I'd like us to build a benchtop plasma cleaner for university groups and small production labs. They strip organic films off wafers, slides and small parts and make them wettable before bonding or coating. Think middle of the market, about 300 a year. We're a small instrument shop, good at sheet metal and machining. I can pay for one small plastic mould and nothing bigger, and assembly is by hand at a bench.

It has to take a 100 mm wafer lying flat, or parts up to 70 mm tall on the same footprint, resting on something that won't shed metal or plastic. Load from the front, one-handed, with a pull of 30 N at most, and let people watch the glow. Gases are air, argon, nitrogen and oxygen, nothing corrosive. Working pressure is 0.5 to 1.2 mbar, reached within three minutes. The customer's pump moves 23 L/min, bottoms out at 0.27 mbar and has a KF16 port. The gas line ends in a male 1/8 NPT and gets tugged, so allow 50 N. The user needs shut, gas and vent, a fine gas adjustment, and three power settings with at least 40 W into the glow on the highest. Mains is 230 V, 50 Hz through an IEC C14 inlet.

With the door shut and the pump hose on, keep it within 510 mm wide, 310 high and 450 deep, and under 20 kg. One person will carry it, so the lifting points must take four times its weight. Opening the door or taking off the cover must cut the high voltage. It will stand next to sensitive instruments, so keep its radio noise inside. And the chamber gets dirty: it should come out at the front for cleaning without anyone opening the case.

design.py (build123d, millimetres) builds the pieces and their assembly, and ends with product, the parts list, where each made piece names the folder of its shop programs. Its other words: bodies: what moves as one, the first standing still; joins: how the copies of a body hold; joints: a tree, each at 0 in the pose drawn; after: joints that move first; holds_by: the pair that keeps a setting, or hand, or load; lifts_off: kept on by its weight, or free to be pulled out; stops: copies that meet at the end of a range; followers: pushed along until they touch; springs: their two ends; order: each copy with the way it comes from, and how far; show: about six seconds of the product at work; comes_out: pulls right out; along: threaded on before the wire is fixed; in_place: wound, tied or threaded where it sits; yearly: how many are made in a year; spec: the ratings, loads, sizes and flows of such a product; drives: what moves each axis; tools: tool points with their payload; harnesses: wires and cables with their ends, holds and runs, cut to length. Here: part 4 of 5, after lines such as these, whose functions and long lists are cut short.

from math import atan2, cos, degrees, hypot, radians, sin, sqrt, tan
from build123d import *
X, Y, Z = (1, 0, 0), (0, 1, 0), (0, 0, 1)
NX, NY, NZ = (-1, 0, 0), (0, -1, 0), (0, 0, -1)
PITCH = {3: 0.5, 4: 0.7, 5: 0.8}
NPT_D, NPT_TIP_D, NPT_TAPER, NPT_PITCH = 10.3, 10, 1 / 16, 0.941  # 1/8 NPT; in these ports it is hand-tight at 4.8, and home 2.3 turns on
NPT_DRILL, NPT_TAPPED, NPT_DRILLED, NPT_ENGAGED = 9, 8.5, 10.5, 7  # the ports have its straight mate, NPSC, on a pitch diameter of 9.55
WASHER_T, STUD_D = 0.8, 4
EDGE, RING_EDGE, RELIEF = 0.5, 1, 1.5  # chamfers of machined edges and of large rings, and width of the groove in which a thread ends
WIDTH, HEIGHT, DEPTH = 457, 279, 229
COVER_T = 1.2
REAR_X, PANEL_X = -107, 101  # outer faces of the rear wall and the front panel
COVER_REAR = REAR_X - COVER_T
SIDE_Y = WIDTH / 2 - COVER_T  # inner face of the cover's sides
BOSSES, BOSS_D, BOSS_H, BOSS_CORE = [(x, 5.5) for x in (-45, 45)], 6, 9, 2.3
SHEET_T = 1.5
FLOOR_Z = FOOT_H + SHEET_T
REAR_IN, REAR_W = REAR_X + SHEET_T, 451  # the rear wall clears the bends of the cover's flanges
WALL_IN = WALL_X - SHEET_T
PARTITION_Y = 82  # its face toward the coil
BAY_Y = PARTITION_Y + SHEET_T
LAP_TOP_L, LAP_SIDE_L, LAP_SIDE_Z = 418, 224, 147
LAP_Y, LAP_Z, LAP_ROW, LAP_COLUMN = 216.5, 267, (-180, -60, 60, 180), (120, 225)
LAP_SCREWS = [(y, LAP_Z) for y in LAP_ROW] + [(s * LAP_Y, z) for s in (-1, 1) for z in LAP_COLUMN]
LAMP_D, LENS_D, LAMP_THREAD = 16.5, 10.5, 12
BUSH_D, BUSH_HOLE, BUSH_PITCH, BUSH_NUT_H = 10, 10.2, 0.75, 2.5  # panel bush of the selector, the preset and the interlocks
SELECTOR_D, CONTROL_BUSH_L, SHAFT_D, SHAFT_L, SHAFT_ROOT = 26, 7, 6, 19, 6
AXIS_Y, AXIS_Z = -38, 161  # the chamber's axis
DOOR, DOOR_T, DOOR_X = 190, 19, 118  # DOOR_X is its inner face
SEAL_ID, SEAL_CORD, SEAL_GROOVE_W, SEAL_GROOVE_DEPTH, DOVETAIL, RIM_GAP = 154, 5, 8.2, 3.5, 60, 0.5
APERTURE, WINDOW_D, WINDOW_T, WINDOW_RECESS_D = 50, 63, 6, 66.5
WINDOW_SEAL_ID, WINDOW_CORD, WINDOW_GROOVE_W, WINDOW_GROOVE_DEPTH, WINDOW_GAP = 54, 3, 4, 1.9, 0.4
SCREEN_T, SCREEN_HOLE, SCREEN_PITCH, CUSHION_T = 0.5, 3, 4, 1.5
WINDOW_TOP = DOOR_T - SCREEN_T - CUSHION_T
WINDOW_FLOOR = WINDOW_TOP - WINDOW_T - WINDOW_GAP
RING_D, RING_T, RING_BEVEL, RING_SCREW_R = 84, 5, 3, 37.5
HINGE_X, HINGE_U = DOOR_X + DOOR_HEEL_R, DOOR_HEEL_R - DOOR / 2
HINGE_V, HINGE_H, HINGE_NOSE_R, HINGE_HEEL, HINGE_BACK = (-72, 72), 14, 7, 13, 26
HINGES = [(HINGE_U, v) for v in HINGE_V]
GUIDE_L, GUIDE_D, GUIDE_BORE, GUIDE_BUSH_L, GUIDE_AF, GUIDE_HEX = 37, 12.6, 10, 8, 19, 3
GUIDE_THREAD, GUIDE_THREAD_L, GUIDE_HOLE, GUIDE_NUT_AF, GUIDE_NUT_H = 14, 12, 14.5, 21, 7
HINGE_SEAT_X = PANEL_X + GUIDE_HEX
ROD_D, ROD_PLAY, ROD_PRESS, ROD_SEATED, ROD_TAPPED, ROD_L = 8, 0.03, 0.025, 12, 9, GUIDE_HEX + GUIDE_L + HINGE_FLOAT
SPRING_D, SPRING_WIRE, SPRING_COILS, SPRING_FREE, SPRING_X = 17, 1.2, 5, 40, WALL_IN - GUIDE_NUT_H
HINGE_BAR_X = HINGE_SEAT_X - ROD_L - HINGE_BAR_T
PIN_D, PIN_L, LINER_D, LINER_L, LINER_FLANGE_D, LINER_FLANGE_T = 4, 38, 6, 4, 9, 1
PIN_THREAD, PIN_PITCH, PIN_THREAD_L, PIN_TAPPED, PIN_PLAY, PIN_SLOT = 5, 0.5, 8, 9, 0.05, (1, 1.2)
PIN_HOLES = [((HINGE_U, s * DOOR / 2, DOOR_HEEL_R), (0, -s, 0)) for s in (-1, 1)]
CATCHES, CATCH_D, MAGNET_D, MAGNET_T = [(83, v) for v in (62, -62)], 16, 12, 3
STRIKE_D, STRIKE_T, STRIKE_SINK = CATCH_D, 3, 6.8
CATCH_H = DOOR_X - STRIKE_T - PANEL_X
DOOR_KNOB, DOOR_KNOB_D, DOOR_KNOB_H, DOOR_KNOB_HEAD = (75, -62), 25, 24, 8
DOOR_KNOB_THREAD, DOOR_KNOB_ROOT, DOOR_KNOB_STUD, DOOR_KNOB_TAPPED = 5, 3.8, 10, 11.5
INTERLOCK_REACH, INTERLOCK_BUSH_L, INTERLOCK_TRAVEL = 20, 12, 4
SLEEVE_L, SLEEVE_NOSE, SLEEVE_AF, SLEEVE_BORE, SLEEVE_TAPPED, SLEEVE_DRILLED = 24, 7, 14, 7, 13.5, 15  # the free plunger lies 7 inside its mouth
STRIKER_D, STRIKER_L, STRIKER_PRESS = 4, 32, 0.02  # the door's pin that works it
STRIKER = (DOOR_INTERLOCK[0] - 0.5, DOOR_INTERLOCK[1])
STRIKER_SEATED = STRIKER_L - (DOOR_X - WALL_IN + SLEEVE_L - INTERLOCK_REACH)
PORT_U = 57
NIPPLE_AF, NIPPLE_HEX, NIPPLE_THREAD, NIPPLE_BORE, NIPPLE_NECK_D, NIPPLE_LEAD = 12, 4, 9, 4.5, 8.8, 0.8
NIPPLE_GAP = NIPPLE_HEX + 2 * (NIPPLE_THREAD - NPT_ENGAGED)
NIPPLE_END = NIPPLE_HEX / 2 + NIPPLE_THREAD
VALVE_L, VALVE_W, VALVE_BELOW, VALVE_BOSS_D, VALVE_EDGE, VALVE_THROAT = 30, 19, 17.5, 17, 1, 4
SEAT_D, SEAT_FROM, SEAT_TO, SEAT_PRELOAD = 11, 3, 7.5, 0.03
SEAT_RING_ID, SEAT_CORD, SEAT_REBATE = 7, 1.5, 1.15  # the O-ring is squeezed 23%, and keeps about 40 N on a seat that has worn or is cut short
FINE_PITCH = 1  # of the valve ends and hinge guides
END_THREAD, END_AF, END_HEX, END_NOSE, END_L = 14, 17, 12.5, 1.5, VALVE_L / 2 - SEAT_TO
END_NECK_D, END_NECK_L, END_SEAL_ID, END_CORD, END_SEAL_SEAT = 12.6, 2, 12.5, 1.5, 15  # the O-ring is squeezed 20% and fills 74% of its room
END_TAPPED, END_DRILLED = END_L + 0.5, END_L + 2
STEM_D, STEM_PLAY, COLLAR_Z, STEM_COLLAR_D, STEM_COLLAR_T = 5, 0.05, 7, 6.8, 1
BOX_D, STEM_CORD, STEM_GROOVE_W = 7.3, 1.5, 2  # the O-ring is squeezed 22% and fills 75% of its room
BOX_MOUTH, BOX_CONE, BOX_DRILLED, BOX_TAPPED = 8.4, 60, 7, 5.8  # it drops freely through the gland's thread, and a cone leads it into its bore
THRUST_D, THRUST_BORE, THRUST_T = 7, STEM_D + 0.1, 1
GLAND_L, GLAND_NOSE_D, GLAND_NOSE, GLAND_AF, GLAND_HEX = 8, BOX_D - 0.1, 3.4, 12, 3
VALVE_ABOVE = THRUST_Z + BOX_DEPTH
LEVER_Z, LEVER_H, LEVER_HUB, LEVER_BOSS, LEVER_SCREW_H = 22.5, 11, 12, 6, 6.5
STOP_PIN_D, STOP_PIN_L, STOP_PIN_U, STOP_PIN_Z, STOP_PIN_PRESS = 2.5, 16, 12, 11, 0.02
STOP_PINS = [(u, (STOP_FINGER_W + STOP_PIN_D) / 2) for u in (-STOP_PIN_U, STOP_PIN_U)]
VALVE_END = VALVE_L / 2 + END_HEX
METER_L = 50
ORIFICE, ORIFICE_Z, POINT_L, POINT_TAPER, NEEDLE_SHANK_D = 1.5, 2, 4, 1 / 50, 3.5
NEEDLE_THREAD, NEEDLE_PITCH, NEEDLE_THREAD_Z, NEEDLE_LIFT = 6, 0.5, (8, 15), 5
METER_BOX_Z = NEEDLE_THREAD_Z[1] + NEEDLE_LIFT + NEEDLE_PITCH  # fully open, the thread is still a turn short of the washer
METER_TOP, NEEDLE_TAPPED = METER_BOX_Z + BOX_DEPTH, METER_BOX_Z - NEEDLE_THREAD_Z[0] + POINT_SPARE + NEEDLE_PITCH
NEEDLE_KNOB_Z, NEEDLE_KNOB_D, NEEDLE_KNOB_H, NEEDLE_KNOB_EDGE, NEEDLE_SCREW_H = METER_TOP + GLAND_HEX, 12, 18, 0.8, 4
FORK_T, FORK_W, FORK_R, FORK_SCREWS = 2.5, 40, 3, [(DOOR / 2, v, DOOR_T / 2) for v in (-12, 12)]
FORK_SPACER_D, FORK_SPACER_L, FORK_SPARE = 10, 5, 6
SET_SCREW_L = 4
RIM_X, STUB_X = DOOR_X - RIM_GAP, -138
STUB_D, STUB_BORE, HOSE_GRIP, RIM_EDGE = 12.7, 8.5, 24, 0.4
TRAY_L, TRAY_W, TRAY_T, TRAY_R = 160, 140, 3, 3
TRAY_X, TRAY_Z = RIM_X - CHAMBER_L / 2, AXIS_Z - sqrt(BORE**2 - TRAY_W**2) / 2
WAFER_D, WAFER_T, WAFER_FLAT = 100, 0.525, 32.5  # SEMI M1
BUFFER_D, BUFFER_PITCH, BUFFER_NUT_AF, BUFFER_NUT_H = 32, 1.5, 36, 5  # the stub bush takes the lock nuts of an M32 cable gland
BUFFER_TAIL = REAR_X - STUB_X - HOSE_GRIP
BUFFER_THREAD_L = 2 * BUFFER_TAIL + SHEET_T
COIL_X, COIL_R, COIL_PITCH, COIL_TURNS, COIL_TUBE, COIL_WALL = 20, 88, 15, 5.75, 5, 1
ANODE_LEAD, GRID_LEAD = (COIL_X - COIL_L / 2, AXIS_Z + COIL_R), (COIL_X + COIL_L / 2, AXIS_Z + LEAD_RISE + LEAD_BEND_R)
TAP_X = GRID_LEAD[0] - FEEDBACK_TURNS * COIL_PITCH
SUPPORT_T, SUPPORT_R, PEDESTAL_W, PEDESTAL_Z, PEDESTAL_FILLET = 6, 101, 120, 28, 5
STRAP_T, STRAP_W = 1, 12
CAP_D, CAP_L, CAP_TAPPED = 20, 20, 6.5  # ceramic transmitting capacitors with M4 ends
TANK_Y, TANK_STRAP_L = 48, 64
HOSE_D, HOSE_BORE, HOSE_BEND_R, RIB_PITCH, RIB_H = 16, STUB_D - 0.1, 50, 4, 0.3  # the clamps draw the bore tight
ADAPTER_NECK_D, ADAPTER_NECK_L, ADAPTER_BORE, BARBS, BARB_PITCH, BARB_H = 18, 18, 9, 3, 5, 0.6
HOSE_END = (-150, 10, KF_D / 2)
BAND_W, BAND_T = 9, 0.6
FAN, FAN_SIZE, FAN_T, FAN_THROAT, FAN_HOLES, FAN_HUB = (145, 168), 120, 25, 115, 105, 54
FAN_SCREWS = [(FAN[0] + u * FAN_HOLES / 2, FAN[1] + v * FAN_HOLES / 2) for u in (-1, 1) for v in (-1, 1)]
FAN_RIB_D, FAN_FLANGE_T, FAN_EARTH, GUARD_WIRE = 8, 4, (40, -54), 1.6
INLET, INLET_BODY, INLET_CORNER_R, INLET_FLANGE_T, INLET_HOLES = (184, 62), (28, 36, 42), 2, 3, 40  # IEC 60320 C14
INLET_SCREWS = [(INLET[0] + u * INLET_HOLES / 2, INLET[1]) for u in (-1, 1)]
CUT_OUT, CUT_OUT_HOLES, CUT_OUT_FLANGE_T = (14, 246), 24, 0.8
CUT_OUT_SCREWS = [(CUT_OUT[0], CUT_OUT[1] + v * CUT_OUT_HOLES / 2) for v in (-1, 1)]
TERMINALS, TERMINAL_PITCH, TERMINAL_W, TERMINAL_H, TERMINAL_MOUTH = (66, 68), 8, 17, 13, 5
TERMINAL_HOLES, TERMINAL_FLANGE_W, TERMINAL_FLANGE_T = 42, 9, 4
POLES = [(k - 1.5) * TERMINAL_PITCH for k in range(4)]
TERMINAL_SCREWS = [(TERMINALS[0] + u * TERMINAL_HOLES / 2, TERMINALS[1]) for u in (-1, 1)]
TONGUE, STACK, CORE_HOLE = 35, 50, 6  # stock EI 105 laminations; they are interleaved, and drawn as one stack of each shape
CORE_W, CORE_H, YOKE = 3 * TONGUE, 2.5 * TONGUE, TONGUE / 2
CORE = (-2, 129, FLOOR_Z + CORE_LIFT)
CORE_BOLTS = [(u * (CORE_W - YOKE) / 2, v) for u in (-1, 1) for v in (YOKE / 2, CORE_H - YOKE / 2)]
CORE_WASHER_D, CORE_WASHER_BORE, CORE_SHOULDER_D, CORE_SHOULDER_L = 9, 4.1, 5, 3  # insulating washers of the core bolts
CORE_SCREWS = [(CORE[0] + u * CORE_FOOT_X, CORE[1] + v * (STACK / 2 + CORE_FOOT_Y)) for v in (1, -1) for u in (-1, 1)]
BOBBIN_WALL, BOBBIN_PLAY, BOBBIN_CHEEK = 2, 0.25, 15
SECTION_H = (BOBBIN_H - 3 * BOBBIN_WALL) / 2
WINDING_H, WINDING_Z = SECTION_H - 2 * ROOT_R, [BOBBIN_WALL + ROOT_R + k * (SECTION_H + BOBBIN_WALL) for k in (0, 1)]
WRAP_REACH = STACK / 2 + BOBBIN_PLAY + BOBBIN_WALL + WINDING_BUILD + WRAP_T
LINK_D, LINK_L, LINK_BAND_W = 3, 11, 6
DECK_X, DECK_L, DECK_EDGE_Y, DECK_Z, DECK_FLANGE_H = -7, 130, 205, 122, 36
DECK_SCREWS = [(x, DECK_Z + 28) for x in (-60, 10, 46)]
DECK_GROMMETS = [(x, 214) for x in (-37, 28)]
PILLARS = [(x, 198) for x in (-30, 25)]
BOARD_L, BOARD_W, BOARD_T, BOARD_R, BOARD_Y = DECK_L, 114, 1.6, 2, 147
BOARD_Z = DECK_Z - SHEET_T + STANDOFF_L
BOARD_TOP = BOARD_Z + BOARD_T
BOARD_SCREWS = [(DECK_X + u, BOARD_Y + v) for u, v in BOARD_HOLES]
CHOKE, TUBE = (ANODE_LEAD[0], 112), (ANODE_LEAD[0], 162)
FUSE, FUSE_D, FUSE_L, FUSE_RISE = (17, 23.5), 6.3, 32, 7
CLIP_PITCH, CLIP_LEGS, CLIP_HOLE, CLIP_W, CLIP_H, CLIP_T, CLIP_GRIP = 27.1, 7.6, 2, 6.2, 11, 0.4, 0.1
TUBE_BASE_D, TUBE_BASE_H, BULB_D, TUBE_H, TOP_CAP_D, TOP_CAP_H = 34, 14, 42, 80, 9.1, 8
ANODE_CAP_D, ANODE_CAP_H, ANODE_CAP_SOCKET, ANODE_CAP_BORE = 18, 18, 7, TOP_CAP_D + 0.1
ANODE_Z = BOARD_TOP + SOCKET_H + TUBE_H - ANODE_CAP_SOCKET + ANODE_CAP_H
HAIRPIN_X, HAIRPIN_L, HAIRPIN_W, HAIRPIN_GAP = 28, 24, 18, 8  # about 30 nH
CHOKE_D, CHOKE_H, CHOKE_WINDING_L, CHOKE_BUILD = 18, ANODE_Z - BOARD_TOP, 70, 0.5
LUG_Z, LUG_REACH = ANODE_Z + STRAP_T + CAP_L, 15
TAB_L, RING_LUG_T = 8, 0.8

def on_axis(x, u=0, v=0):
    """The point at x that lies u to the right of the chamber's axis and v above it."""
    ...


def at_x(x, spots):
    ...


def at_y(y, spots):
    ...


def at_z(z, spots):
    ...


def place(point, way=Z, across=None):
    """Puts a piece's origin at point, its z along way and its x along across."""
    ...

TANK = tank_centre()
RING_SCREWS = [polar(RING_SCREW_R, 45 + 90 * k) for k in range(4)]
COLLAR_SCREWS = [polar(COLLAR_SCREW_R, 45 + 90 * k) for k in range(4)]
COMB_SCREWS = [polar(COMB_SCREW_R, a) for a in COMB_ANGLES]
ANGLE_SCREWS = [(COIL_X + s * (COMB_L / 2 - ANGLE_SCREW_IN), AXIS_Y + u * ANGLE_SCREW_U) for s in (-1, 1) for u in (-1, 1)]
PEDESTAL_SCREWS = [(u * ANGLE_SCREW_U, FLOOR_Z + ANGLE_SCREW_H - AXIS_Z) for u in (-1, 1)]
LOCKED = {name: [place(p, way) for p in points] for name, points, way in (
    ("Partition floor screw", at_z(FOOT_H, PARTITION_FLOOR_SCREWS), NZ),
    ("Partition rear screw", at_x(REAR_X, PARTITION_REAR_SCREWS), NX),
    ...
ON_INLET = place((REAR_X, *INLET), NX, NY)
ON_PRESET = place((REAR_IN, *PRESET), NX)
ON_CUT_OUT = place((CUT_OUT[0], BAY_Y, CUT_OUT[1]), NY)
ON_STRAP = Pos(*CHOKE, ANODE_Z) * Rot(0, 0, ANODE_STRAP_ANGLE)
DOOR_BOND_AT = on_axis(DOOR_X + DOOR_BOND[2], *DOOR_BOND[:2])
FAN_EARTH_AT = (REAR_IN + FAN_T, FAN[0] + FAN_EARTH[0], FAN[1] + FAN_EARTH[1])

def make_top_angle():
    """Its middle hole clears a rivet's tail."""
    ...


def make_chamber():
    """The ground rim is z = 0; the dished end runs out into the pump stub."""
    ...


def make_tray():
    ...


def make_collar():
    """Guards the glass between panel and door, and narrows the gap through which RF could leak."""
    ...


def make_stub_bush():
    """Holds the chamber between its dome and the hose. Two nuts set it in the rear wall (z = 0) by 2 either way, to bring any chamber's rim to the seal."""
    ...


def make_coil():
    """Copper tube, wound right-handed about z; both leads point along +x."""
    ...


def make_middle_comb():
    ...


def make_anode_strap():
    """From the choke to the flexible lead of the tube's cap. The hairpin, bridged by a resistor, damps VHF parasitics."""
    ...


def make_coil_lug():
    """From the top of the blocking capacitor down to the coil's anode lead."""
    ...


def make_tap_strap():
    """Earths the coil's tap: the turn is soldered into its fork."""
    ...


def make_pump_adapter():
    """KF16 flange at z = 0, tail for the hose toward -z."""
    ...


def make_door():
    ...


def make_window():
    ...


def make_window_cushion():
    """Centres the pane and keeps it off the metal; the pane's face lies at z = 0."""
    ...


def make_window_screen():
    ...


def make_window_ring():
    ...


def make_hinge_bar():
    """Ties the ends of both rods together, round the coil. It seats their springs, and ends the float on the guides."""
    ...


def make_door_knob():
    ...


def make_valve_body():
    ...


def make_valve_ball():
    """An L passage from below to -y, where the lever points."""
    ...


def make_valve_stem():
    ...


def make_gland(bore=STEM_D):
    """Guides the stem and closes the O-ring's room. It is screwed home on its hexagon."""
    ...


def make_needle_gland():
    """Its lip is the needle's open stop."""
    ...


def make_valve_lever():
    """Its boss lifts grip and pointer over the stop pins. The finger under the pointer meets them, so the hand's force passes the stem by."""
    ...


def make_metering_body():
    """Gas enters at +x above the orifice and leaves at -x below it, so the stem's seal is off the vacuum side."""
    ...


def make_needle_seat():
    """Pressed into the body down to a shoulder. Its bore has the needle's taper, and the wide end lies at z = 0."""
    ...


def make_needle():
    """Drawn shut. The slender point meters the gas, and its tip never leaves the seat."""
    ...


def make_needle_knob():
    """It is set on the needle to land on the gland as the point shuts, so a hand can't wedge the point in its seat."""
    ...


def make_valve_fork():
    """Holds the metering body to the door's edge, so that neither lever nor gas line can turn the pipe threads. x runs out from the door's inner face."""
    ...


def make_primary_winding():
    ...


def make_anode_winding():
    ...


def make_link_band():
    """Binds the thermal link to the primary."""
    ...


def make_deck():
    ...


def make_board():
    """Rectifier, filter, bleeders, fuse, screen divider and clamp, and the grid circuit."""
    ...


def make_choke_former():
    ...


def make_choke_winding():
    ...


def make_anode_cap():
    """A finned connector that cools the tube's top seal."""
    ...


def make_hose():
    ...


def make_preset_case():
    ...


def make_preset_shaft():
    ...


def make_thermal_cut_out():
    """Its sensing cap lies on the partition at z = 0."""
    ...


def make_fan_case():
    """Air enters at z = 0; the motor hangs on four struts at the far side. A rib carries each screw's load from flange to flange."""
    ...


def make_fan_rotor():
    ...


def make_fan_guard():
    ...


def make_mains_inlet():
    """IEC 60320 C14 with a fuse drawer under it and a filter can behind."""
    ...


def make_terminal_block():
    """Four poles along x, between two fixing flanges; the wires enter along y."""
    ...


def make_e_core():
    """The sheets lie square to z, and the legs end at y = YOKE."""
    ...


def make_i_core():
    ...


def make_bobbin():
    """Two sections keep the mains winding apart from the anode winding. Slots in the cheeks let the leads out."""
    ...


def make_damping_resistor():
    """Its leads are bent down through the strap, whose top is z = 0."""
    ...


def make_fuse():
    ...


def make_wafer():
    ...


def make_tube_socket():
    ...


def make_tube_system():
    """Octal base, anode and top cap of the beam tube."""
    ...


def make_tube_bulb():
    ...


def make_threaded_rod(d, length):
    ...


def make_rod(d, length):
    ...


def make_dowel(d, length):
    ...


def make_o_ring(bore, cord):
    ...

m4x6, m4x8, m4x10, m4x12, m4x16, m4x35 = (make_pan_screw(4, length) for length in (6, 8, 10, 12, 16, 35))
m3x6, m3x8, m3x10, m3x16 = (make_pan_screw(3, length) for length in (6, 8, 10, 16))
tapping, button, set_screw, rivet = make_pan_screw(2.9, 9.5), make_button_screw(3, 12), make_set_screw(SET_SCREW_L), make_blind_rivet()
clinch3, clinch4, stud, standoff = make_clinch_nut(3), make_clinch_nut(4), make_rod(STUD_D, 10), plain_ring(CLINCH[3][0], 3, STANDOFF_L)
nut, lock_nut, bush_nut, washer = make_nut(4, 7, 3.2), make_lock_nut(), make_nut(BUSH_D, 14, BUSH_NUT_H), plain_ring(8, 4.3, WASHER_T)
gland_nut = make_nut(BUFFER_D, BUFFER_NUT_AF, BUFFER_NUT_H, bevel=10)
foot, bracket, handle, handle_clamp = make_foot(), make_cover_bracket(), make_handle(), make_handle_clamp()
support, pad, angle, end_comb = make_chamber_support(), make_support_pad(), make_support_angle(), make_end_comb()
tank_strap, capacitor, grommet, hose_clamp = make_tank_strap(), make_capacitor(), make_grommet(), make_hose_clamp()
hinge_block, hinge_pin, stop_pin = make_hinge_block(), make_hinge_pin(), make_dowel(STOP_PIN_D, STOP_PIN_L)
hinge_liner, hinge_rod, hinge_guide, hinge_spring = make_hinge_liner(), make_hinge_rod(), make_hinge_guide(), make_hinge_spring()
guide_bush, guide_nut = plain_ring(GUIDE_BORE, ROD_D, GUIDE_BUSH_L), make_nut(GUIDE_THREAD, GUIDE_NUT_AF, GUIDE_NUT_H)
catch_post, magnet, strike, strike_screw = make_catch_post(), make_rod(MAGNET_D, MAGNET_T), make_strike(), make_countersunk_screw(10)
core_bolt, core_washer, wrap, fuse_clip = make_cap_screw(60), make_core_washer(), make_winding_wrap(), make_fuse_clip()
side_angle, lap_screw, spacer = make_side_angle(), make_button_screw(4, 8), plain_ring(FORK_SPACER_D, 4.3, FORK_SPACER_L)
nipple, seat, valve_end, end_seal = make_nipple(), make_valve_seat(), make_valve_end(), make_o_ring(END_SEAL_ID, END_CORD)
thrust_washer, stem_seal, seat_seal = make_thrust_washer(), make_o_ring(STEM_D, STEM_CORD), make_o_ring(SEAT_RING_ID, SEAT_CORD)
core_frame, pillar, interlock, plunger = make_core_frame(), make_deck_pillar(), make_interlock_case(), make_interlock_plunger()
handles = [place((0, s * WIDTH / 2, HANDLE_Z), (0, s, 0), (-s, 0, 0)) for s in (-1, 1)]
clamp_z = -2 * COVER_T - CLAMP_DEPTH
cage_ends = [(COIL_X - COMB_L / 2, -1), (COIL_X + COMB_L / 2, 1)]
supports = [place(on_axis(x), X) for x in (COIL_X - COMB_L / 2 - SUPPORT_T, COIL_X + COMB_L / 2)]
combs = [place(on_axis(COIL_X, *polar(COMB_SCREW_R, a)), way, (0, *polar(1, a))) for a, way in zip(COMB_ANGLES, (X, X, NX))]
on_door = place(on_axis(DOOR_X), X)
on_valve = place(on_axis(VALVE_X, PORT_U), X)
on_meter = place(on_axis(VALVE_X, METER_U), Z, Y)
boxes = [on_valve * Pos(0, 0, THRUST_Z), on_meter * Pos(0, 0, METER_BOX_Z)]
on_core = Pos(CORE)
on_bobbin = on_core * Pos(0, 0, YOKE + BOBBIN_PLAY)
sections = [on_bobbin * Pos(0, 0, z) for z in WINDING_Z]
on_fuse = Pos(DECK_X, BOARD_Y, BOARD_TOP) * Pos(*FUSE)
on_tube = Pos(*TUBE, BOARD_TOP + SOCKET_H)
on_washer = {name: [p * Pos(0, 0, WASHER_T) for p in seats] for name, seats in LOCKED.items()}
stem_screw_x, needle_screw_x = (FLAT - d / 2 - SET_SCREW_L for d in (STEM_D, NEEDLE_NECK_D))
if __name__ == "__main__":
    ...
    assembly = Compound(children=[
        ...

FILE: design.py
        *[p * m4x8 for p in on_washer["Cover screw"]],  # Cover screw
        place((WALL_IN, 0, HEIGHT - COVER_T), NX) * make_top_angle(),  # Top angle-1
        *[place((WALL_IN, s * SIDE_Y, LAP_SIDE_Z), NX, (0, 0, -s)) * side_angle for s in (-1, 1)],  # Side angle
        *[place(p, NX) * clinch4 for p in at_x(WALL_IN - COVER_T, LAP_SCREWS)],  # Front lap nut
        *[place(p, X) * lap_screw for p in at_x(PANEL_X, LAP_SCREWS)],  # Front lap screw
        *[place(p, X) * clinch4 for p in at_x(REAR_IN, LAP_SCREWS)],  # Rear lap nut
        *[place(p, NX) * lap_screw for p in at_x(COVER_REAR, LAP_SCREWS)],  # Rear lap screw
        *[p * handle for p in handles],  # Handle
        *[p * Pos(0, 0, clamp_z) * handle_clamp for p in handles],  # Handle clamp
        *[p * place(boss, NZ) * tapping for p in handles for boss in at_z(clamp_z, BOSSES)],  # Handle screw

        place(on_axis(RIM_X), NX) * make_chamber(),  # Chamber-1
        Pos(TRAY_X, AXIS_Y, TRAY_Z) * make_tray(),  # Tray-1
        Pos(TRAY_X, AXIS_Y, TRAY_Z + TRAY_T) * make_wafer(),  # Wafer-1
        *[p * support for p in supports],  # Chamber support
        *[p * pad for p in supports],  # Support pad
        *[place((x, AXIS_Y, FLOOR_Z), Z, (-s, 0, 0)) * angle for x, s in cage_ends],  # Support angle
        *[Pos(p) * clinch4 for p in at_z(FLOOR_Z + SHEET_T, ANGLE_SCREWS)],  # Angle floor nut
        *[p * m4x8 for p in on_washer["Angle floor screw"]],  # Angle floor screw
        *[place(on_axis(x - s * SHEET_T, *p), (-s, 0, 0)) * clinch4 for x, s in cage_ends for p in PEDESTAL_SCREWS],  # Support nut
        *[place(on_axis(x + s * SUPPORT_T, *p), (s, 0, 0)) * m4x12 for x, s in cage_ends for p in PEDESTAL_SCREWS],  # Support screw
        place(on_axis(PANEL_X), X) * make_collar(),  # Collar-1
        *[place(on_axis(WALL_IN, *p), NX) * m3x10 for p in COLLAR_SCREWS],  # Collar screw
        place(on_axis(REAR_X), X) * make_stub_bush(),  # Stub bush-1
        *[place(on_axis(x), way) * gland_nut for x, way in ((REAR_X, NX), (REAR_IN, X))],  # Stub bush nut
        Location() * make_hose(),  # Vacuum hose-1
        place(on_axis(STUB_X + (HOSE_GRIP - BAND_W) / 2), X) * hose_clamp,  # Hose clamp-1
        place(HOSE_END, NY) * Pos(0, 0, -(HOSE_GRIP + BAND_W) / 2) * hose_clamp,  # Hose clamp-2
        place(HOSE_END, NY) * Pos(0, 0, ADAPTER_NECK_L) * make_pump_adapter(),  # Pump adapter-1

        place(on_axis(COIL_X), X) * make_coil(),  # RF coil-1
        *[p * end_comb for p in combs[::2]],  # End comb
        combs[1] * make_middle_comb(),  # Middle comb-1
        *[place(on_axis(x + s * SUPPORT_T, *p), (s, 0, 0)) * m3x16 for x, s in cage_ends for p in COMB_SCREWS],  # Comb screw
        Pos(TAP_X, AXIS_Y, FLOOR_Z) * make_tap_strap(),  # Tap strap-1
        place((TANK[0], TANK_Y, TANK[1]), Y) * capacitor,  # Tank capacitor-1
        *[place((TANK[0], y, TANK[1]), way, (x - TANK[0], 0, z - TANK[1])) * tank_strap
          for (x, z), y, way in ((ANODE_LEAD, TANK_Y, NY), (GRID_LEAD, TANK_Y + CAP_L, Y))],  # Tank strap
        *[place((TANK[0], y, TANK[1]), way) * m4x6 for y, way in ((TANK_Y - STRAP_T, NY), (TANK_Y + CAP_L + STRAP_T, Y))],  # Capacitor screw

        *[Pos(on_axis(HINGE_X, HINGE_U, v)) * hinge_block for v in HINGE_V],  # Hinge block
        *[place(on_axis(HINGE_SEAT_X, *p), NX) * hinge_rod for p in HINGES],  # Hinge rod
        *[place(on_axis(PANEL_X, *p), NX) * hinge_guide for p in HINGES],  # Hinge guide
        *[place(on_axis(x, *p), way) * guide_bush for p in HINGES for x, way in ((HINGE_SEAT_X, NX), (PANEL_X - GUIDE_L, X))],  # Guide bush
        *[place(on_axis(WALL_IN, *p), NX) * guide_nut for p in HINGES],  # Guide nut
        *[place(on_axis(SPRING_X, *p), NX) * hinge_spring for p in HINGES],  # Hinge spring
        place(on_axis(HINGE_BAR_X, HINGE_U), X) * make_hinge_bar(),  # Hinge bar-1
        *[p * m4x10 for p in on_washer["Hinge screw"]],  # Hinge screw
        *[place(on_axis(HINGE_X, HINGE_U, v + s * HINGE_H / 2), (0, 0, s)) * hinge_liner for v in HINGE_V for s in (-1, 1)],  # Hinge bush
        *[place(on_axis(HINGE_X, HINGE_U, s * DOOR / 2), (0, 0, s)) * hinge_pin for s in (-1, 1)],  # Hinge pin
        *[place(on_axis(PANEL_X, *p), X) * catch_post for p in CATCHES],  # Catch post
        *[p * m4x12 for p in on_washer["Catch screw"]],  # Catch screw
        *[place(on_axis(PANEL_X + CATCH_H - MAGNET_T, *p), X) * magnet for p in CATCHES],  # Catch magnet
        on_door * make_door(),  # Door-1
        on_door * Pos(0, 0, SEAL_GROOVE_DEPTH - SEAL_CORD / 2) * make_o_ring(SEAL_ID, SEAL_CORD),  # Door seal-1
        *[on_door * place(p, NZ) * strike for p in at_z(0, CATCHES)],  # Strike
        *[on_door * place(p, NZ) * strike_screw for p in at_z(0.04 - STRIKE_T, CATCHES)],  # Strike screw
        on_door * place((*STRIKER, STRIKER_SEATED), NZ) * make_dowel(STRIKER_D, STRIKER_L),  # Interlock pin-1
        Pos(DOOR_BOND_AT) * washer,  # Earth washer-7
        Pos(DOOR_BOND_AT) * Pos(0, 0, WASHER_T + RING_LUG_T) * m4x8,  # Door earth screw-1
        on_door * Pos(*DOOR_KNOB, DOOR_T) * make_door_knob(),  # Door knob-1
        on_door * Pos(0, 0, WINDOW_FLOOR - WINDOW_GROOVE_DEPTH + WINDOW_CORD / 2) * make_o_ring(WINDOW_SEAL_ID, WINDOW_CORD),  # Window seal-1
        on_door * Pos(0, 0, WINDOW_TOP - WINDOW_T) * make_window(),  # Window-1
        on_door * Pos(0, 0, WINDOW_TOP) * make_window_cushion(),  # Window cushion-1
        on_door * Pos(0, 0, DOOR_T - SCREEN_T) * make_window_screen(),  # Window screen-1
        on_door * Pos(0, 0, DOOR_T) * make_window_ring(),  # Window ring-1
        *[on_door * Pos(*p, DOOR_T + RING_T) * button for p in RING_SCREWS],  # Window screw

        on_door * Pos(PORT_U, 0, DOOR_T + NIPPLE_GAP / 2) * nipple,  # Nipple-1
        on_valve * make_valve_body(),  # Valve body-1
        on_valve * make_valve_ball(),  # Valve ball-1
        *[on_valve * place((0, 0, 0), way) * seat for way in (NX, X)],  # Valve seat
        *[on_valve * place((0, 0, 0), way) * Pos(0, 0, SEAT_TO - SEAT_REBATE / 2) * seat_seal for way in (NX, X)],  # Seat seal
        *[on_valve * place((0, 0, 0), way) * Pos(0, 0, VALVE_L / 2) * valve_end for way in (NX, X)],  # Valve end
        *[on_valve * place((0, 0, 0), way) * Pos(0, 0, (VALVE_L - END_NECK_L) / 2) * end_seal for way in (NX, X)],  # End seal
        on_valve * make_valve_stem(),  # Valve stem-1
        *[on_valve * Pos(p) * stop_pin for p in at_z(STOP_PIN_Z, STOP_PINS)],  # Stop pin
        on_valve * Pos(0, 0, LEVER_Z) * make_valve_lever(),  # Valve lever-1
        on_valve * place((stem_screw_x, 0, LEVER_Z + LEVER_SCREW_H), NX) * set_screw,  # Set screw-1
        on_valve * place((VALVE_END + NIPPLE_GAP / 2, 0, 0), X) * nipple,  # Nipple-2
        on_meter * make_metering_body(),  # Metering body-1
        on_meter * Pos(0, 0, ORIFICE_Z) * make_needle_seat(),  # Needle seat-1
        on_meter * make_needle(),  # Needle-1
        *[p * thrust_washer for p in boxes],  # Thrust washer
        *[p * Pos(0, 0, THRUST_T + STEM_GROOVE_W / 2) * stem_seal for p in boxes],  # Stem seal
        boxes[0] * Pos(0, 0, THRUST_T + STEM_GROOVE_W) * make_gland(),  # Gland-1
        boxes[1] * Pos(0, 0, THRUST_T + STEM_GROOVE_W) * make_needle_gland(),  # Needle gland-1
        on_meter * Pos(0, 0, NEEDLE_KNOB_Z) * make_needle_knob(),  # Needle knob-1
        on_meter * place((needle_screw_x, 0, NEEDLE_KNOB_Z + NEEDLE_SCREW_H), NX) * set_screw,  # Set screw-2
        *[place(on_axis(DOOR_X + z, u, v), Y) * spacer for u, v, z in FORK_SCREWS],  # Fork spacer
        place(on_axis(DOOR_X, DOOR / 2 + FORK_SPACER_L), Y) * make_valve_fork(),  # Valve fork-1
        *[p * m4x16 for p in on_washer["Valve fork screw"]],  # Valve fork screw

        ON_PRESET * make_preset_case(),  # Power preset-1
        ON_PRESET * make_preset_shaft(),  # Power preset shaft-1
        ON_PRESET * Pos(0, 0, SHEET_T) * bush_nut,  # Bush nut-4
        ON_INLET * make_mains_inlet(),  # Mains inlet-1
        *[place(p, X) * clinch3 for p in at_x(REAR_IN, INLET_SCREWS)],  # Inlet nut
        *[place(p, NX) * m3x8 for p in at_x(REAR_X - INLET_FLANGE_T, INLET_SCREWS)],  # Inlet screw
        place((REAR_IN, *FAN), X) * make_fan_case(),  # Fan case-1
        place((REAR_IN, *FAN), X) * make_fan_rotor(),  # Fan rotor-1
        place((REAR_X, *FAN), NX) * make_fan_guard(),  # Fan guard-1
        *[place(p, NX) * m4x35 for p in at_x(REAR_X - GUARD_WIRE, FAN_SCREWS)],  # Fan screw
        *[place(p, X) * lock_nut for p in at_x(REAR_IN + FAN_T, FAN_SCREWS)],  # Fan nut
        place(FAN_EARTH_AT, X) * washer,  # Earth washer-8
        place(FAN_EARTH_AT, X) * Pos(0, 0, WASHER_T + RING_LUG_T) * m4x6,  # Fan earth screw-1
        place((TERMINALS[0], BAY_Y, TERMINALS[1]), Y) * make_terminal_block(),  # Terminal block-1
        *[place(p, NY) * clinch3 for p in at_y(PARTITION_Y, TERMINAL_SCREWS)],  # Terminal nut
        *[place(p, Y) * m3x8 for p in at_y(BAY_Y + TERMINAL_FLANGE_T, TERMINAL_SCREWS)],  # Terminal screw
        ON_CUT_OUT * make_thermal_cut_out(),  # Thermal cut-out-1
        *[place(p, NY) * clinch3 for p in at_y(PARTITION_Y, CUT_OUT_SCREWS)],  # Cut-out nut
        *[place(p, Y) * m3x6 for p in at_y(BAY_Y + CUT_OUT_FLANGE_T, CUT_OUT_SCREWS)],  # Cut-out screw
        on_core * place((0, 0, 0), NY) * make_e_core(),  # E core-1
        on_core * place((0, 0, 0), NY) * make_i_core(),  # I core-1
        on_bobbin * make_bobbin(),  # Bobbin-1
        sections[0] * make_primary_winding(),  # Primary winding-1
        sections[1] * make_anode_winding(),  # Anode winding-1
        *[p * wrap for p in sections],  # Winding wrap
        sections[0] * Pos(0, WRAP_REACH + LINK_D / 2, (WINDING_H - LINK_L) / 2) * make_rod(LINK_D, LINK_L),  # Thermal link-1
        sections[0] * Pos(0, 0, WINDING_H / 2) * make_link_band(),  # Link band-1
        *[on_core * place((0, s * STACK / 2, 0), Z, (s, 0, 0)) * core_frame for s in (1, -1)],  # Core frame
        *[on_core * place(p, NY) * core_washer for p in at_y(-STACK / 2 - SHEET_T, CORE_BOLTS)],  # Core bolt washer
        *[on_core * place(p, NY) * core_bolt for p in at_y(-STACK / 2 - SHEET_T - WASHER_T, CORE_BOLTS)],  # Core bolt
        *[on_core * place(p, Y) * lock_nut for p in at_y(STACK / 2 + SHEET_T, CORE_BOLTS)],  # Core bolt nut
        *[Pos(p) * clinch4 for p in at_z(FLOOR_Z + SHEET_T, CORE_SCREWS)],  # Core foot nut
        *[p * m4x8 for p in on_washer["Core foot screw"]],  # Core foot screw

        Location() * make_deck(),  # Deck-1
        *[Pos(p) * grommet for p in at_z(DECK_Z - SHEET_T, DECK_GROMMETS)],  # Deck grommet
        *[place(p, NY) * clinch4 for p in at_y(PARTITION_Y, DECK_SCREWS)],  # Deck nut
        *[p * m4x8 for p in on_washer["Deck screw"]],  # Deck screw
        *[Pos(p) * pillar for p in at_z(FLOOR_Z, PILLARS)],  # Deck pillar
        *[p * m4x10 for p in on_washer["Pillar foot screw"]],  # Pillar foot screw
        *[p * m4x10 for p in on_washer["Pillar screw"]],  # Pillar screw
        *[Pos(p) * standoff for p in at_z(DECK_Z - SHEET_T, BOARD_SCREWS)],  # Standoff
        Pos(DECK_X, BOARD_Y, BOARD_Z) * make_board(),  # Oscillator board-1
        *[Pos(p) * m3x6 for p in at_z(BOARD_TOP, BOARD_SCREWS)],  # Board screw
        *[on_fuse * Pos(0, s * CLIP_PITCH / 2) * fuse_clip for s in (-1, 1)],  # Fuse clip
        on_fuse * place((0, 0, FUSE_RISE), Y) * make_fuse(),  # Anode fuse-1
        Pos(*TUBE, BOARD_TOP) * make_tube_socket(),  # Tube socket-1
        on_tube * make_tube_system(),  # Power tube-1
        on_tube * make_tube_bulb(),  # Power tube envelope-1
        Pos(*TUBE, ANODE_Z - ANODE_CAP_H) * make_anode_cap(),  # Anode cap-1
        on_tube * place((TOP_CAP_D / 2 + SET_SCREW_L, 0, TUBE_H - ANODE_CAP_SOCKET / 2), X) * set_screw,  # Set screw-3
        Pos(*CHOKE, BOARD_TOP) * make_choke_former(),  # Choke former-1
        Pos(*CHOKE, BOARD_TOP + (CHOKE_H - CHOKE_WINDING_L) / 2) * make_choke_winding(),  # Choke winding-1
        place((*CHOKE, BOARD_Z), NZ) * m4x12,  # Choke screw-1
        ON_STRAP * make_anode_strap(),  # Anode strap-1
        ON_STRAP * Pos(HAIRPIN_X, 0, STRAP_T) * make_damping_resistor(),  # Damping resistor-1
        Pos(*TUBE, ANODE_Z + RING_LUG_T) * m3x6,  # Anode screw-1
        Pos(*CHOKE, ANODE_Z + STRAP_T + 5) * make_threaded_rod(4, 16),  # Choke stud-1
        Pos(*CHOKE, ANODE_Z + STRAP_T) * capacitor,  # Blocking capacitor-1
        Pos(*CHOKE, LUG_Z) * make_coil_lug(),  # Coil lug-1
        Pos(*CHOKE, LUG_Z + STRAP_T) * m4x6,  # Capacitor screw-3
    ])


def copies(name, count):
    return [f"{name}-{k + 1}" for k in range(count if isinstance(count, int) else len(count))]


def put(names, way=Z, travel=30, **more):
    return {"put": [names] if isinstance(names, str) else names, "from": way, "travel": travel, **more}


def lock_washers(screw):
    owners = [name for name, seats in LOCKED.items() for _ in seats]
    return [f"Lock washer-{k}" for k, name in enumerate(owners, 1) if name == screw]


def screwed(screw, way, travel=12):
    return put(lock_washers(screw), way, travel), put(copies(screw, LOCKED[screw]), way, travel)


def earthed(k, way, travel=30):
    """An earth nut goes on once, with its lug under it."""
    return put(f"Earth washer-{k}", way, travel), put(f"Earth nut-{k}", way, travel)


def wound(*names):
    return [{"put": [name], "in_place": "wound"} for name in names]


def led_in(name, *moves):
    """The moves run from the piece's place outward."""
    return {"put": [name], "path": moves}


def group(name, first, *steps):
    return {"group": name, "steps": [{"put": [first]}, *steps]}

def made(name, material, finish, **more):
    return {name: {"folder": name.lower().replace(" ", "_"), "material": material, "finish": finish, **more}}


def bought(what, *names, **more):
    return {name: {"bought": what, **more} for name in names}


def thread(male, d, pitch, start, way, length):
    return {"male": male, "d": d, "pitch": pitch, "from": start, "to": [s + w * length for s, w in zip(start, way)]}


def npt(start, way, male=False):
    return thread(male, NPT_D, NPT_PITCH, start, way, NIPPLE_THREAD - RELIEF if male else NPT_TAPPED)


def joined(how, names, to):
    return [[name, to, how] for name in names]


def wire_end(on, by, out, pins):
    """Single wires that end side by side, at {pin: point}."""
    return {"on": on, "by": by, "out": out, "pins": pins, "at": [sum(c) / len(pins) for c in zip(*pins.values())]}


def on_tabs(on, by, unit, blades, *pins):
    spots, deep = blades
    return wire_end(on, by, tuple(-unit.z_axis.direction), {pin: tuple((unit * Pos(*spots[pin], -deep - TAB_L)).position) for pin in pins or spots})


def on_terminals(out, *poles):
    z = TERMINALS[1] + out[2] * TERMINAL_W / 2
    return wire_end("Terminal block-1", "ferrule", out, {str(k): (TERMINALS[0] + POLES[k - 1], BAY_Y + TERMINAL_MOUTH, z) for k in poles})


def leads(on, at, out, row=X):
    return {"on": on, "by": "lead", "at": at, "out": out, "row": row}


def on_stud(on, at, out, axis, d=4):
    return {"on": on, "by": f"ring M{d}", "at": at, "out": out, "row": axis}


def on_strap(*point):
    return tuple((ON_STRAP * Pos(*point)).position)


def through_deck(grommet):
    return [(*DECK_GROMMETS[grommet], z) for z in (DECK_Z + 4, DECK_Z - SHEET_T - 4)]


def on_board(ref):
    return {"board": "Oscillator board-1", "ref": ref}


def ties(on, points, along):
    return {f"tie {k}": {"tie": on, "at": point, "along": along} for k, point in enumerate(points, 1)}


def harness(name, ends, runs, wires, holds=None, after="Tie bar screw-1"):
    return {"name": name, "after": after, "ends": ends, "holds": holds or {}, "runs": runs, "wires": wires}


LIVE, NEUTRAL, EARTH = "0.75 mm2 brown", "0.75 mm2 blue", "0.75 mm2 green-yellow"
HOT_LIVE, HOT_NEUTRAL = "AWG20 PTFE brown", "AWG20 PTFE blue"  # on the winding
FRONT_ON, DECK_IN = {"after": "Tie bar screw-1"}, {"after": "Deck screw-1"}
WINDING_Y = CORE[1] + WRAP_REACH
PRIMARY_Z, SECONDARY_Z = (CORE[2] + (CORE_H + s * (SECTION_H + BOBBIN_WALL)) / 2 for s in (-1, 1))
LINK_LEAD = (LINK_L + LINK_BAND_W) / 4
CHOKE_R, CHOKE_ENDS = CHOKE_D / 2 + CHOKE_BUILD, [BOARD_TOP + (CHOKE_H + s * (CHOKE_WINDING_L - 2)) / 2 for s in (-1, 1)]
STEEL, SHEET_ALU, ALU, BRASS, GLASS = "steel DC01", "aluminium 5052-H32", "aluminium 6061-T6", "brass C360", "borosilicate glass 3.3"
IVORY, SLATE, BLACK_ALU = "#dcdcd4 paint", "#4c4f52 paint", "black anodised"
FAN_UNIT = "axial fan 120 x 25 with ribbed corners and shaded-pole motor, 230 V 15 W, 2200 rpm"
ROCKER_UNIT = "two-pole lit rocker switch 250 V 16 A, snap-in 22 x 29"
LAMP_UNIT = "red neon indicator lamp 230 V 0.3 W, M12 x 1"
SELECTOR_UNIT = "rotary mains switch with detent, 1 pole, 4 places, break before make, 300 V 4 A"
PRESET_UNIT = "wirewound preset potentiometer 5 kOhm 3 W, slotted shaft with friction brake"
INTERLOCK_UNIT = "plunger interlock switch 250 V 5 A with return spring"
TUBE_UNIT = "beam power tube 6146B, heater 6.3 V 7 W, anode 750 V 35 W"
LAP_NUTS = {name: [nut for nut, (y, _) in zip(copies("Front lap nut", LAP_SCREWS), LAP_SCREWS) if y in row]
            for name, row in (("Top angle-1", LAP_ROW), ("Side angle-1", [-LAP_Y]), ("Side angle-2", [LAP_Y]))}
BUSH_THREAD = (True, BUSH_D, BUSH_PITCH, (0, 0, 0), Z)
GLAND_THREAD = thread(True, BUSH_D, BUSH_PITCH, (0, 0, GLAND_NOSE), Z, GLAND_L - GLAND_NOSE - RELIEF)

# Supplies and loads
# - 230 V 0.7 A: inlet with two T1.6 A fuses and filter, two-pole mains switch, lamp.
# - The heater's transformer and the fan (15 W, on poles 1 and 2 of the terminal block) follow the lamp, so the cathode stays hot while the door is open.
# - The primary winding is fed through both interlocks, a cut-out that opens at 70 C, pole 3, a 130 C thermal link on the winding and the level switch. It returns to pole 4.
# - 420 V 0.28 A from the anode winding to the board's bridge: 560 V 0.12 A through a fuse and the choke to the tube's top cap. The fuse opens on a short or flash-over.
# - 6.3 V 1.2 A from the heater's transformer, which is short-circuit-proof, to the tube's socket.
# - If the oscillator stalls and its grid bias fails, the board's clamp pulls the screen down to 12 to 24 V: the anode then takes 19 to 28 W of its 35.
# - The preset in the rear wall is the screen divider's earthed end (about 90 V at most). It is set with the cover on, and by estimate reaches 45 W if the plasma loads the anode with 2.2 to 3 kOhm.
# - RF: top cap, its lead and strap, blocking capacitor, coil with its tank capacitor, grid lead back to the board; the tap strap returns it to the chassis.
# - Earth: inlet to its own stud in the base; from a second stud to front wall and panel, and from the wall across the hinge to the door; from a third to the fan's frame.
product = {
    "name": "Benchtop RF plasma cleaner, 230 V, 45 W",
    "yearly": 300,
    "pieces": {
        **made("Chassis", STEEL, SLATE),
        **made("Front wall", STEEL, SLATE),
        **made("Front panel", SHEET_ALU, SLATE),
        **made("Partition", SHEET_ALU, "aluminium"),
        **made("Tie bar", ALU, "aluminium"),
        **made("Cover", STEEL, IVORY),
        **made("Cover bracket", STEEL, IVORY),
        **made("Top angle", STEEL, IVORY),
        **made("Side angle", STEEL, IVORY),
        **made("Handle", "ABS V0", "#1d1f2a plastic"),
        **made("Handle clamp", "galvanised steel DX51D", "zinc steel"),
        **made("Level knob", ALU, BLACK_ALU),
        **made("Chamber", GLASS, "clear"),
        **made("Tray", GLASS, "clear"),
        **made("Chamber support", "G10 laminate", "#a9b88a plastic"),
        **made("Support pad", "felt", "felt"),
        **made("Support angle", SHEET_ALU, "aluminium"),
        **made("Collar", ALU, BLACK_ALU),
        **made("Stub bush", "acetal (POM)", "white plastic", threads=[thread(True, BUFFER_D, BUFFER_PITCH, (0, 0, -BUFFER_TAIL), Z, BUFFER_THREAD_L)]),
        **made("Pump adapter", "stainless steel 304", "stainless steel"),
        **made("RF coil", "copper", "copper"),
        **made("End comb", "G10 laminate", "#a9b88a plastic"),
        **made("Middle comb", "G10 laminate", "#a9b88a plastic"),
        **made("Tap strap", "copper", "copper"),
        **made("Tank strap", "copper", "copper"),
        **made("Anode strap", "copper", "copper"),
        **made("Coil lug", "copper", "copper"),
        **made("Door", ALU, BLACK_ALU, threads=[
            npt((PORT_U, 0, DOOR_T), NZ), thread(False, DOOR_KNOB_THREAD, PITCH[DOOR_KNOB_THREAD], (*DOOR_KNOB, DOOR_T), NZ, DOOR_KNOB_TAPPED),
            *[thread(False, PIN_THREAD, PIN_PITCH, point, way, PIN_TAPPED) for point, way in PIN_HOLES]]),
        **made("Hinge block", ALU, BLACK_ALU),
        **made("Hinge pin", "stainless steel 303", "stainless steel", threads=[thread(True, PIN_THREAD, PIN_PITCH, (0, 0, 0), NZ, PIN_THREAD_L)]),
        **made("Hinge rod", "stainless steel 303", "stainless steel"),
        **made("Hinge guide", BRASS, "brass", threads=[thread(True, GUIDE_THREAD, FINE_PITCH, (0, 0, RELIEF), Z, GUIDE_THREAD_L - RELIEF)]),
        **made("Hinge spring", "stainless spring steel 301", "stainless steel"),
        **made("Hinge bar", "galvanised steel DX51D", "zinc steel"),
        **made("Interlock sleeve", BRASS, "brass", threads=[
            thread(True, BUSH_D, BUSH_PITCH, (0, 0, RELIEF), Z, SLEEVE_NOSE - RELIEF), thread(False, BUSH_D, BUSH_PITCH, (0, 0, -SLEEVE_L), Z, SLEEVE_TAPPED)]),
        **made("Catch post", ALU, BLACK_ALU),
        **made("Strike", "free-cutting steel 11SMnPb30", "zinc steel"),
        **made("Door knob", ALU, BLACK_ALU, threads=[
            thread(True, DOOR_KNOB_THREAD, PITCH[DOOR_KNOB_THREAD], (0, 0, -DOOR_KNOB_STUD), Z, DOOR_KNOB_STUD - RELIEF)]),
        **made("Window", GLASS, "clear"),
        **made("Window cushion", "PTFE", "white plastic"),
        **made("Window screen", "stainless steel 304", "stainless steel"),
        **made("Window ring", ALU, BLACK_ALU),
        **made("Nipple", BRASS, "brass", threads=[npt((0, 0, s * NIPPLE_END), (0, 0, -s), True) for s in (-1, 1)]),
        **made("Valve body", BRASS, "brass", threads=[
            npt((0, 0, -VALVE_BELOW), Z), thread(False, BUSH_D, BUSH_PITCH, (0, 0, VALVE_ABOVE), NZ, BOX_TAPPED),
            *[thread(False, END_THREAD, FINE_PITCH, (s * (VALVE_L / 2 - END_NECK_L), 0, 0), (-s, 0, 0), END_TAPPED - END_NECK_L) for s in (-1, 1)]]),
        **made("Valve ball", "stainless steel 316", "stainless steel"),
        **made("Valve seat", "PTFE", "white plastic"),
        **made("Valve end", BRASS, "brass", threads=[npt((0, 0, END_HEX), NZ), thread(True, END_THREAD, FINE_PITCH, (0, 0, -END_NECK_L), NZ, END_L - END_NOSE - END_NECK_L)]),
        **made("Valve stem", "stainless steel 316", "stainless steel"),
        **made("Thrust washer", "PTFE", "white plastic"),
        **made("Gland", BRASS, "brass", threads=[GLAND_THREAD]),
        **made("Needle gland", BRASS, "brass", threads=[GLAND_THREAD]),
        **made("Valve lever", ALU, BLACK_ALU),
        **made("Metering body", BRASS, "brass", threads=[
            npt((METER_L / 2, 0, 0), NX), npt((-METER_L / 2, 0, 0), X), thread(False, BUSH_D, BUSH_PITCH, (0, 0, METER_TOP), NZ, BOX_TAPPED),
            thread(False, NEEDLE_THREAD, NEEDLE_PITCH, (0, 0, METER_BOX_Z), NZ, NEEDLE_TAPPED)]),
        **made("Needle seat", BRASS, "brass"),
        **made("Needle", "stainless steel 316", "stainless steel", threads=[
            thread(True, NEEDLE_THREAD, NEEDLE_PITCH, (0, 0, NEEDLE_THREAD_Z[0]), Z, NEEDLE_THREAD_Z[1] - NEEDLE_THREAD_Z[0])]),
        **made("Needle knob", ALU, BLACK_ALU),
        **made("Valve fork", "stainless steel 304", "stainless steel"),
        **made("Core frame", "galvanised steel DX51D", "zinc steel"),
        **made("Primary winding", "copper winding", "copper"),
        **made("Anode winding", "copper winding", "copper"),
        **made("Link band", "insulation winding", "#d9a520 plastic"),
        **made("Winding wrap", "insulation winding", "#d9a520 plastic"),
        **made("Deck", SHEET_ALU, "aluminium"),
        **made("Deck pillar", ALU, "aluminium"),
        **made("Oscillator board", "FR4", "green plastic"),
        **made("Choke former", "G10 laminate", "#a9b88a plastic"),
        **made("Choke winding", "copper winding", "copper"),
        **made("Anode cap", ALU, "aluminium"),

        **bought("rubber bumper foot 25 x 18 with steel washer, for M4", "Foot", material="rubber", finish="black rubber", grams=9),
        **bought("soft PVC vacuum hose with wire spiral, 12.7 x 16", "Vacuum hose", material="soft PVC", finish="#c9c9dc plastic", grams=55, tube=HOSE_D),
        **bought("worm-drive hose clamp 12-20", "Hose clamp", material="stainless steel 304", finish="stainless steel", grams=12),
        **bought("silicone grommet 6 x 11 x 1.5", "Grommet", "Deck grommet", material="silicone", finish="black rubber", grams=0.6),
        **bought(f"flanged sintered bronze bush {PIN_D} x {LINER_D} x {LINER_L}", "Hinge bush", material="sintered bronze", finish="bronze", grams=0.8),
        **bought(f"wrapped bush with PTFE lining, ISO 3547, {ROD_D} x {GUIDE_BORE} x {GUIDE_BUSH_L}", "Guide bush", material="phosphor bronze", finish="bronze", grams=1.8),
        **bought(f"ORING {SEAL_ID}x{SEAL_CORD}", "Door seal", material="rubber FKM"),
        **bought(f"ORING {WINDOW_SEAL_ID}x{WINDOW_CORD}", "Window seal", material="rubber FKM"),
        **bought(f"ORING {STEM_D}x{STEM_CORD}", "Stem seal", material="rubber FKM"),
        **bought(f"ORING {END_SEAL_ID}x{END_CORD}", "End seal", material="rubber FKM"),
        **bought(f"ORING {SEAT_RING_ID}x{SEAT_CORD}", "Seat seal", material="rubber FKM"),
        **bought(f"silicon wafer {WAFER_D}", "Wafer", material="silicon", finish="chrome", grams=9.6, prop=True),
        **bought(f"MAGNET {MAGNET_D}x{MAGNET_T}", "Catch magnet"),
        **bought(ROCKER_UNIT, "Mains switch", material="PA6 V0", finish="#55545a plastic", grams=11),
        **bought(ROCKER_UNIT, "Mains rocker", material="PC V0", finish="#e8162e plastic", grams=3),
        **bought(LAMP_UNIT, "Lamp body", material="brass", finish="chrome", grams=9, threads=[thread(True, LAMP_THREAD, 1, (0, 0, 0), NZ, 12)]),
        **bought(LAMP_UNIT, "Lamp lens", material="PC", finish="#f01840 plastic", grams=1),
        **bought(SELECTOR_UNIT, "Level switch", material="PBT-GF30 V0", finish="grey plastic", grams=18, threads=[thread(*BUSH_THREAD, CONTROL_BUSH_L)]),
        **bought(SELECTOR_UNIT, "Level switch shaft", material="steel", finish="zinc steel", grams=5),
        **bought(PRESET_UNIT, "Power preset", material="PBT-GF30 V0", finish="black plastic", grams=16, threads=[thread(*BUSH_THREAD, CONTROL_BUSH_L)]),
        **bought(PRESET_UNIT, "Power preset shaft", material="brass", finish="chrome", grams=4),
        **bought(INTERLOCK_UNIT, "Interlock switch", material="PBT-GF30 V0", finish="black plastic", grams=10, threads=[thread(*BUSH_THREAD, INTERLOCK_BUSH_L)]),
        **bought(INTERLOCK_UNIT, "Interlock plunger", material="acetal (POM)", finish="white plastic", grams=1),
        **bought("panel nut M10 x 0.75, 14 across flats", "Bush nut", material="brass", finish="zinc steel", grams=2,
                 threads=[thread(False, BUSH_D, BUSH_PITCH, (0, 0, 0), Z, BUSH_NUT_H)]),
        **bought(f"cable gland lock nut M{BUFFER_D} x {BUFFER_PITCH}, {BUFFER_NUT_AF} across flats", "Stub bush nut", material="brass", finish="chrome", grams=11,
                 threads=[thread(False, BUFFER_D, BUFFER_PITCH, (0, 0, 0), Z, BUFFER_NUT_H)]),
        **bought(FAN_UNIT, "Fan case", material="aluminium A380", finish="black paint", grams=270,
                 threads=[thread(False, 4, PITCH[4], (*FAN_EARTH, FAN_T), NZ, FAN_FLANGE_T)]),
        **bought(FAN_UNIT, "Fan rotor", material="PBT-GF30 V0", finish="black plastic", grams=70),
        **bought("wire finger guard 120", "Fan guard", material="steel", finish="chrome", grams=38),
        **bought("mains inlet IEC 60320 C14 with filter and two fuses T1.6 A, 250 V", "Mains inlet", material="PA6 V0", finish="black plastic", grams=65),
        **bought("bimetal thermal cut-out, opens at 70 C, 250 V 10 A", "Thermal cut-out", material="bakelite", finish="black plastic", grams=5),
        **bought("terminal block with fixing flanges, 4 poles, 400 V 10 A", "Terminal block", material="PA6 V0", finish="white plastic", grams=9),
        **bought("heater transformer EI 48, 230 V to 6.3 V 10 VA, short-circuit-proof by its own thermal fuse, EN 61558-2-6", "Heater transformer",
                 material="steel", finish="zinc steel", grams=300),
        **bought("96 standard E laminations EI 105 x 0.5", "E core", material="electrical steel M400-50A", finish="steel", grams=2020),
        **bought("96 standard I laminations EI 105 x 0.5", "I core", material="electrical steel M400-50A", finish="steel", grams=660),
        **bought(f"standard two-section bobbin for EI 105 x {STACK}", "Bobbin", material="PBT-GF30 V0", finish="white plastic", grams=60),
        **bought(f"insulating shoulder washer M4, flange {CORE_WASHER_D} x {WASHER_T}, shoulder {CORE_SHOULDER_D} x {CORE_SHOULDER_L}", "Core bolt washer",
                 material="PA6-GF30", finish="black plastic", grams=0.1),
        **bought("thermal link with ceramic body, 130 C, 250 V 2 A", "Thermal link", material="ceramic steatite", finish="white plastic", grams=0.3),
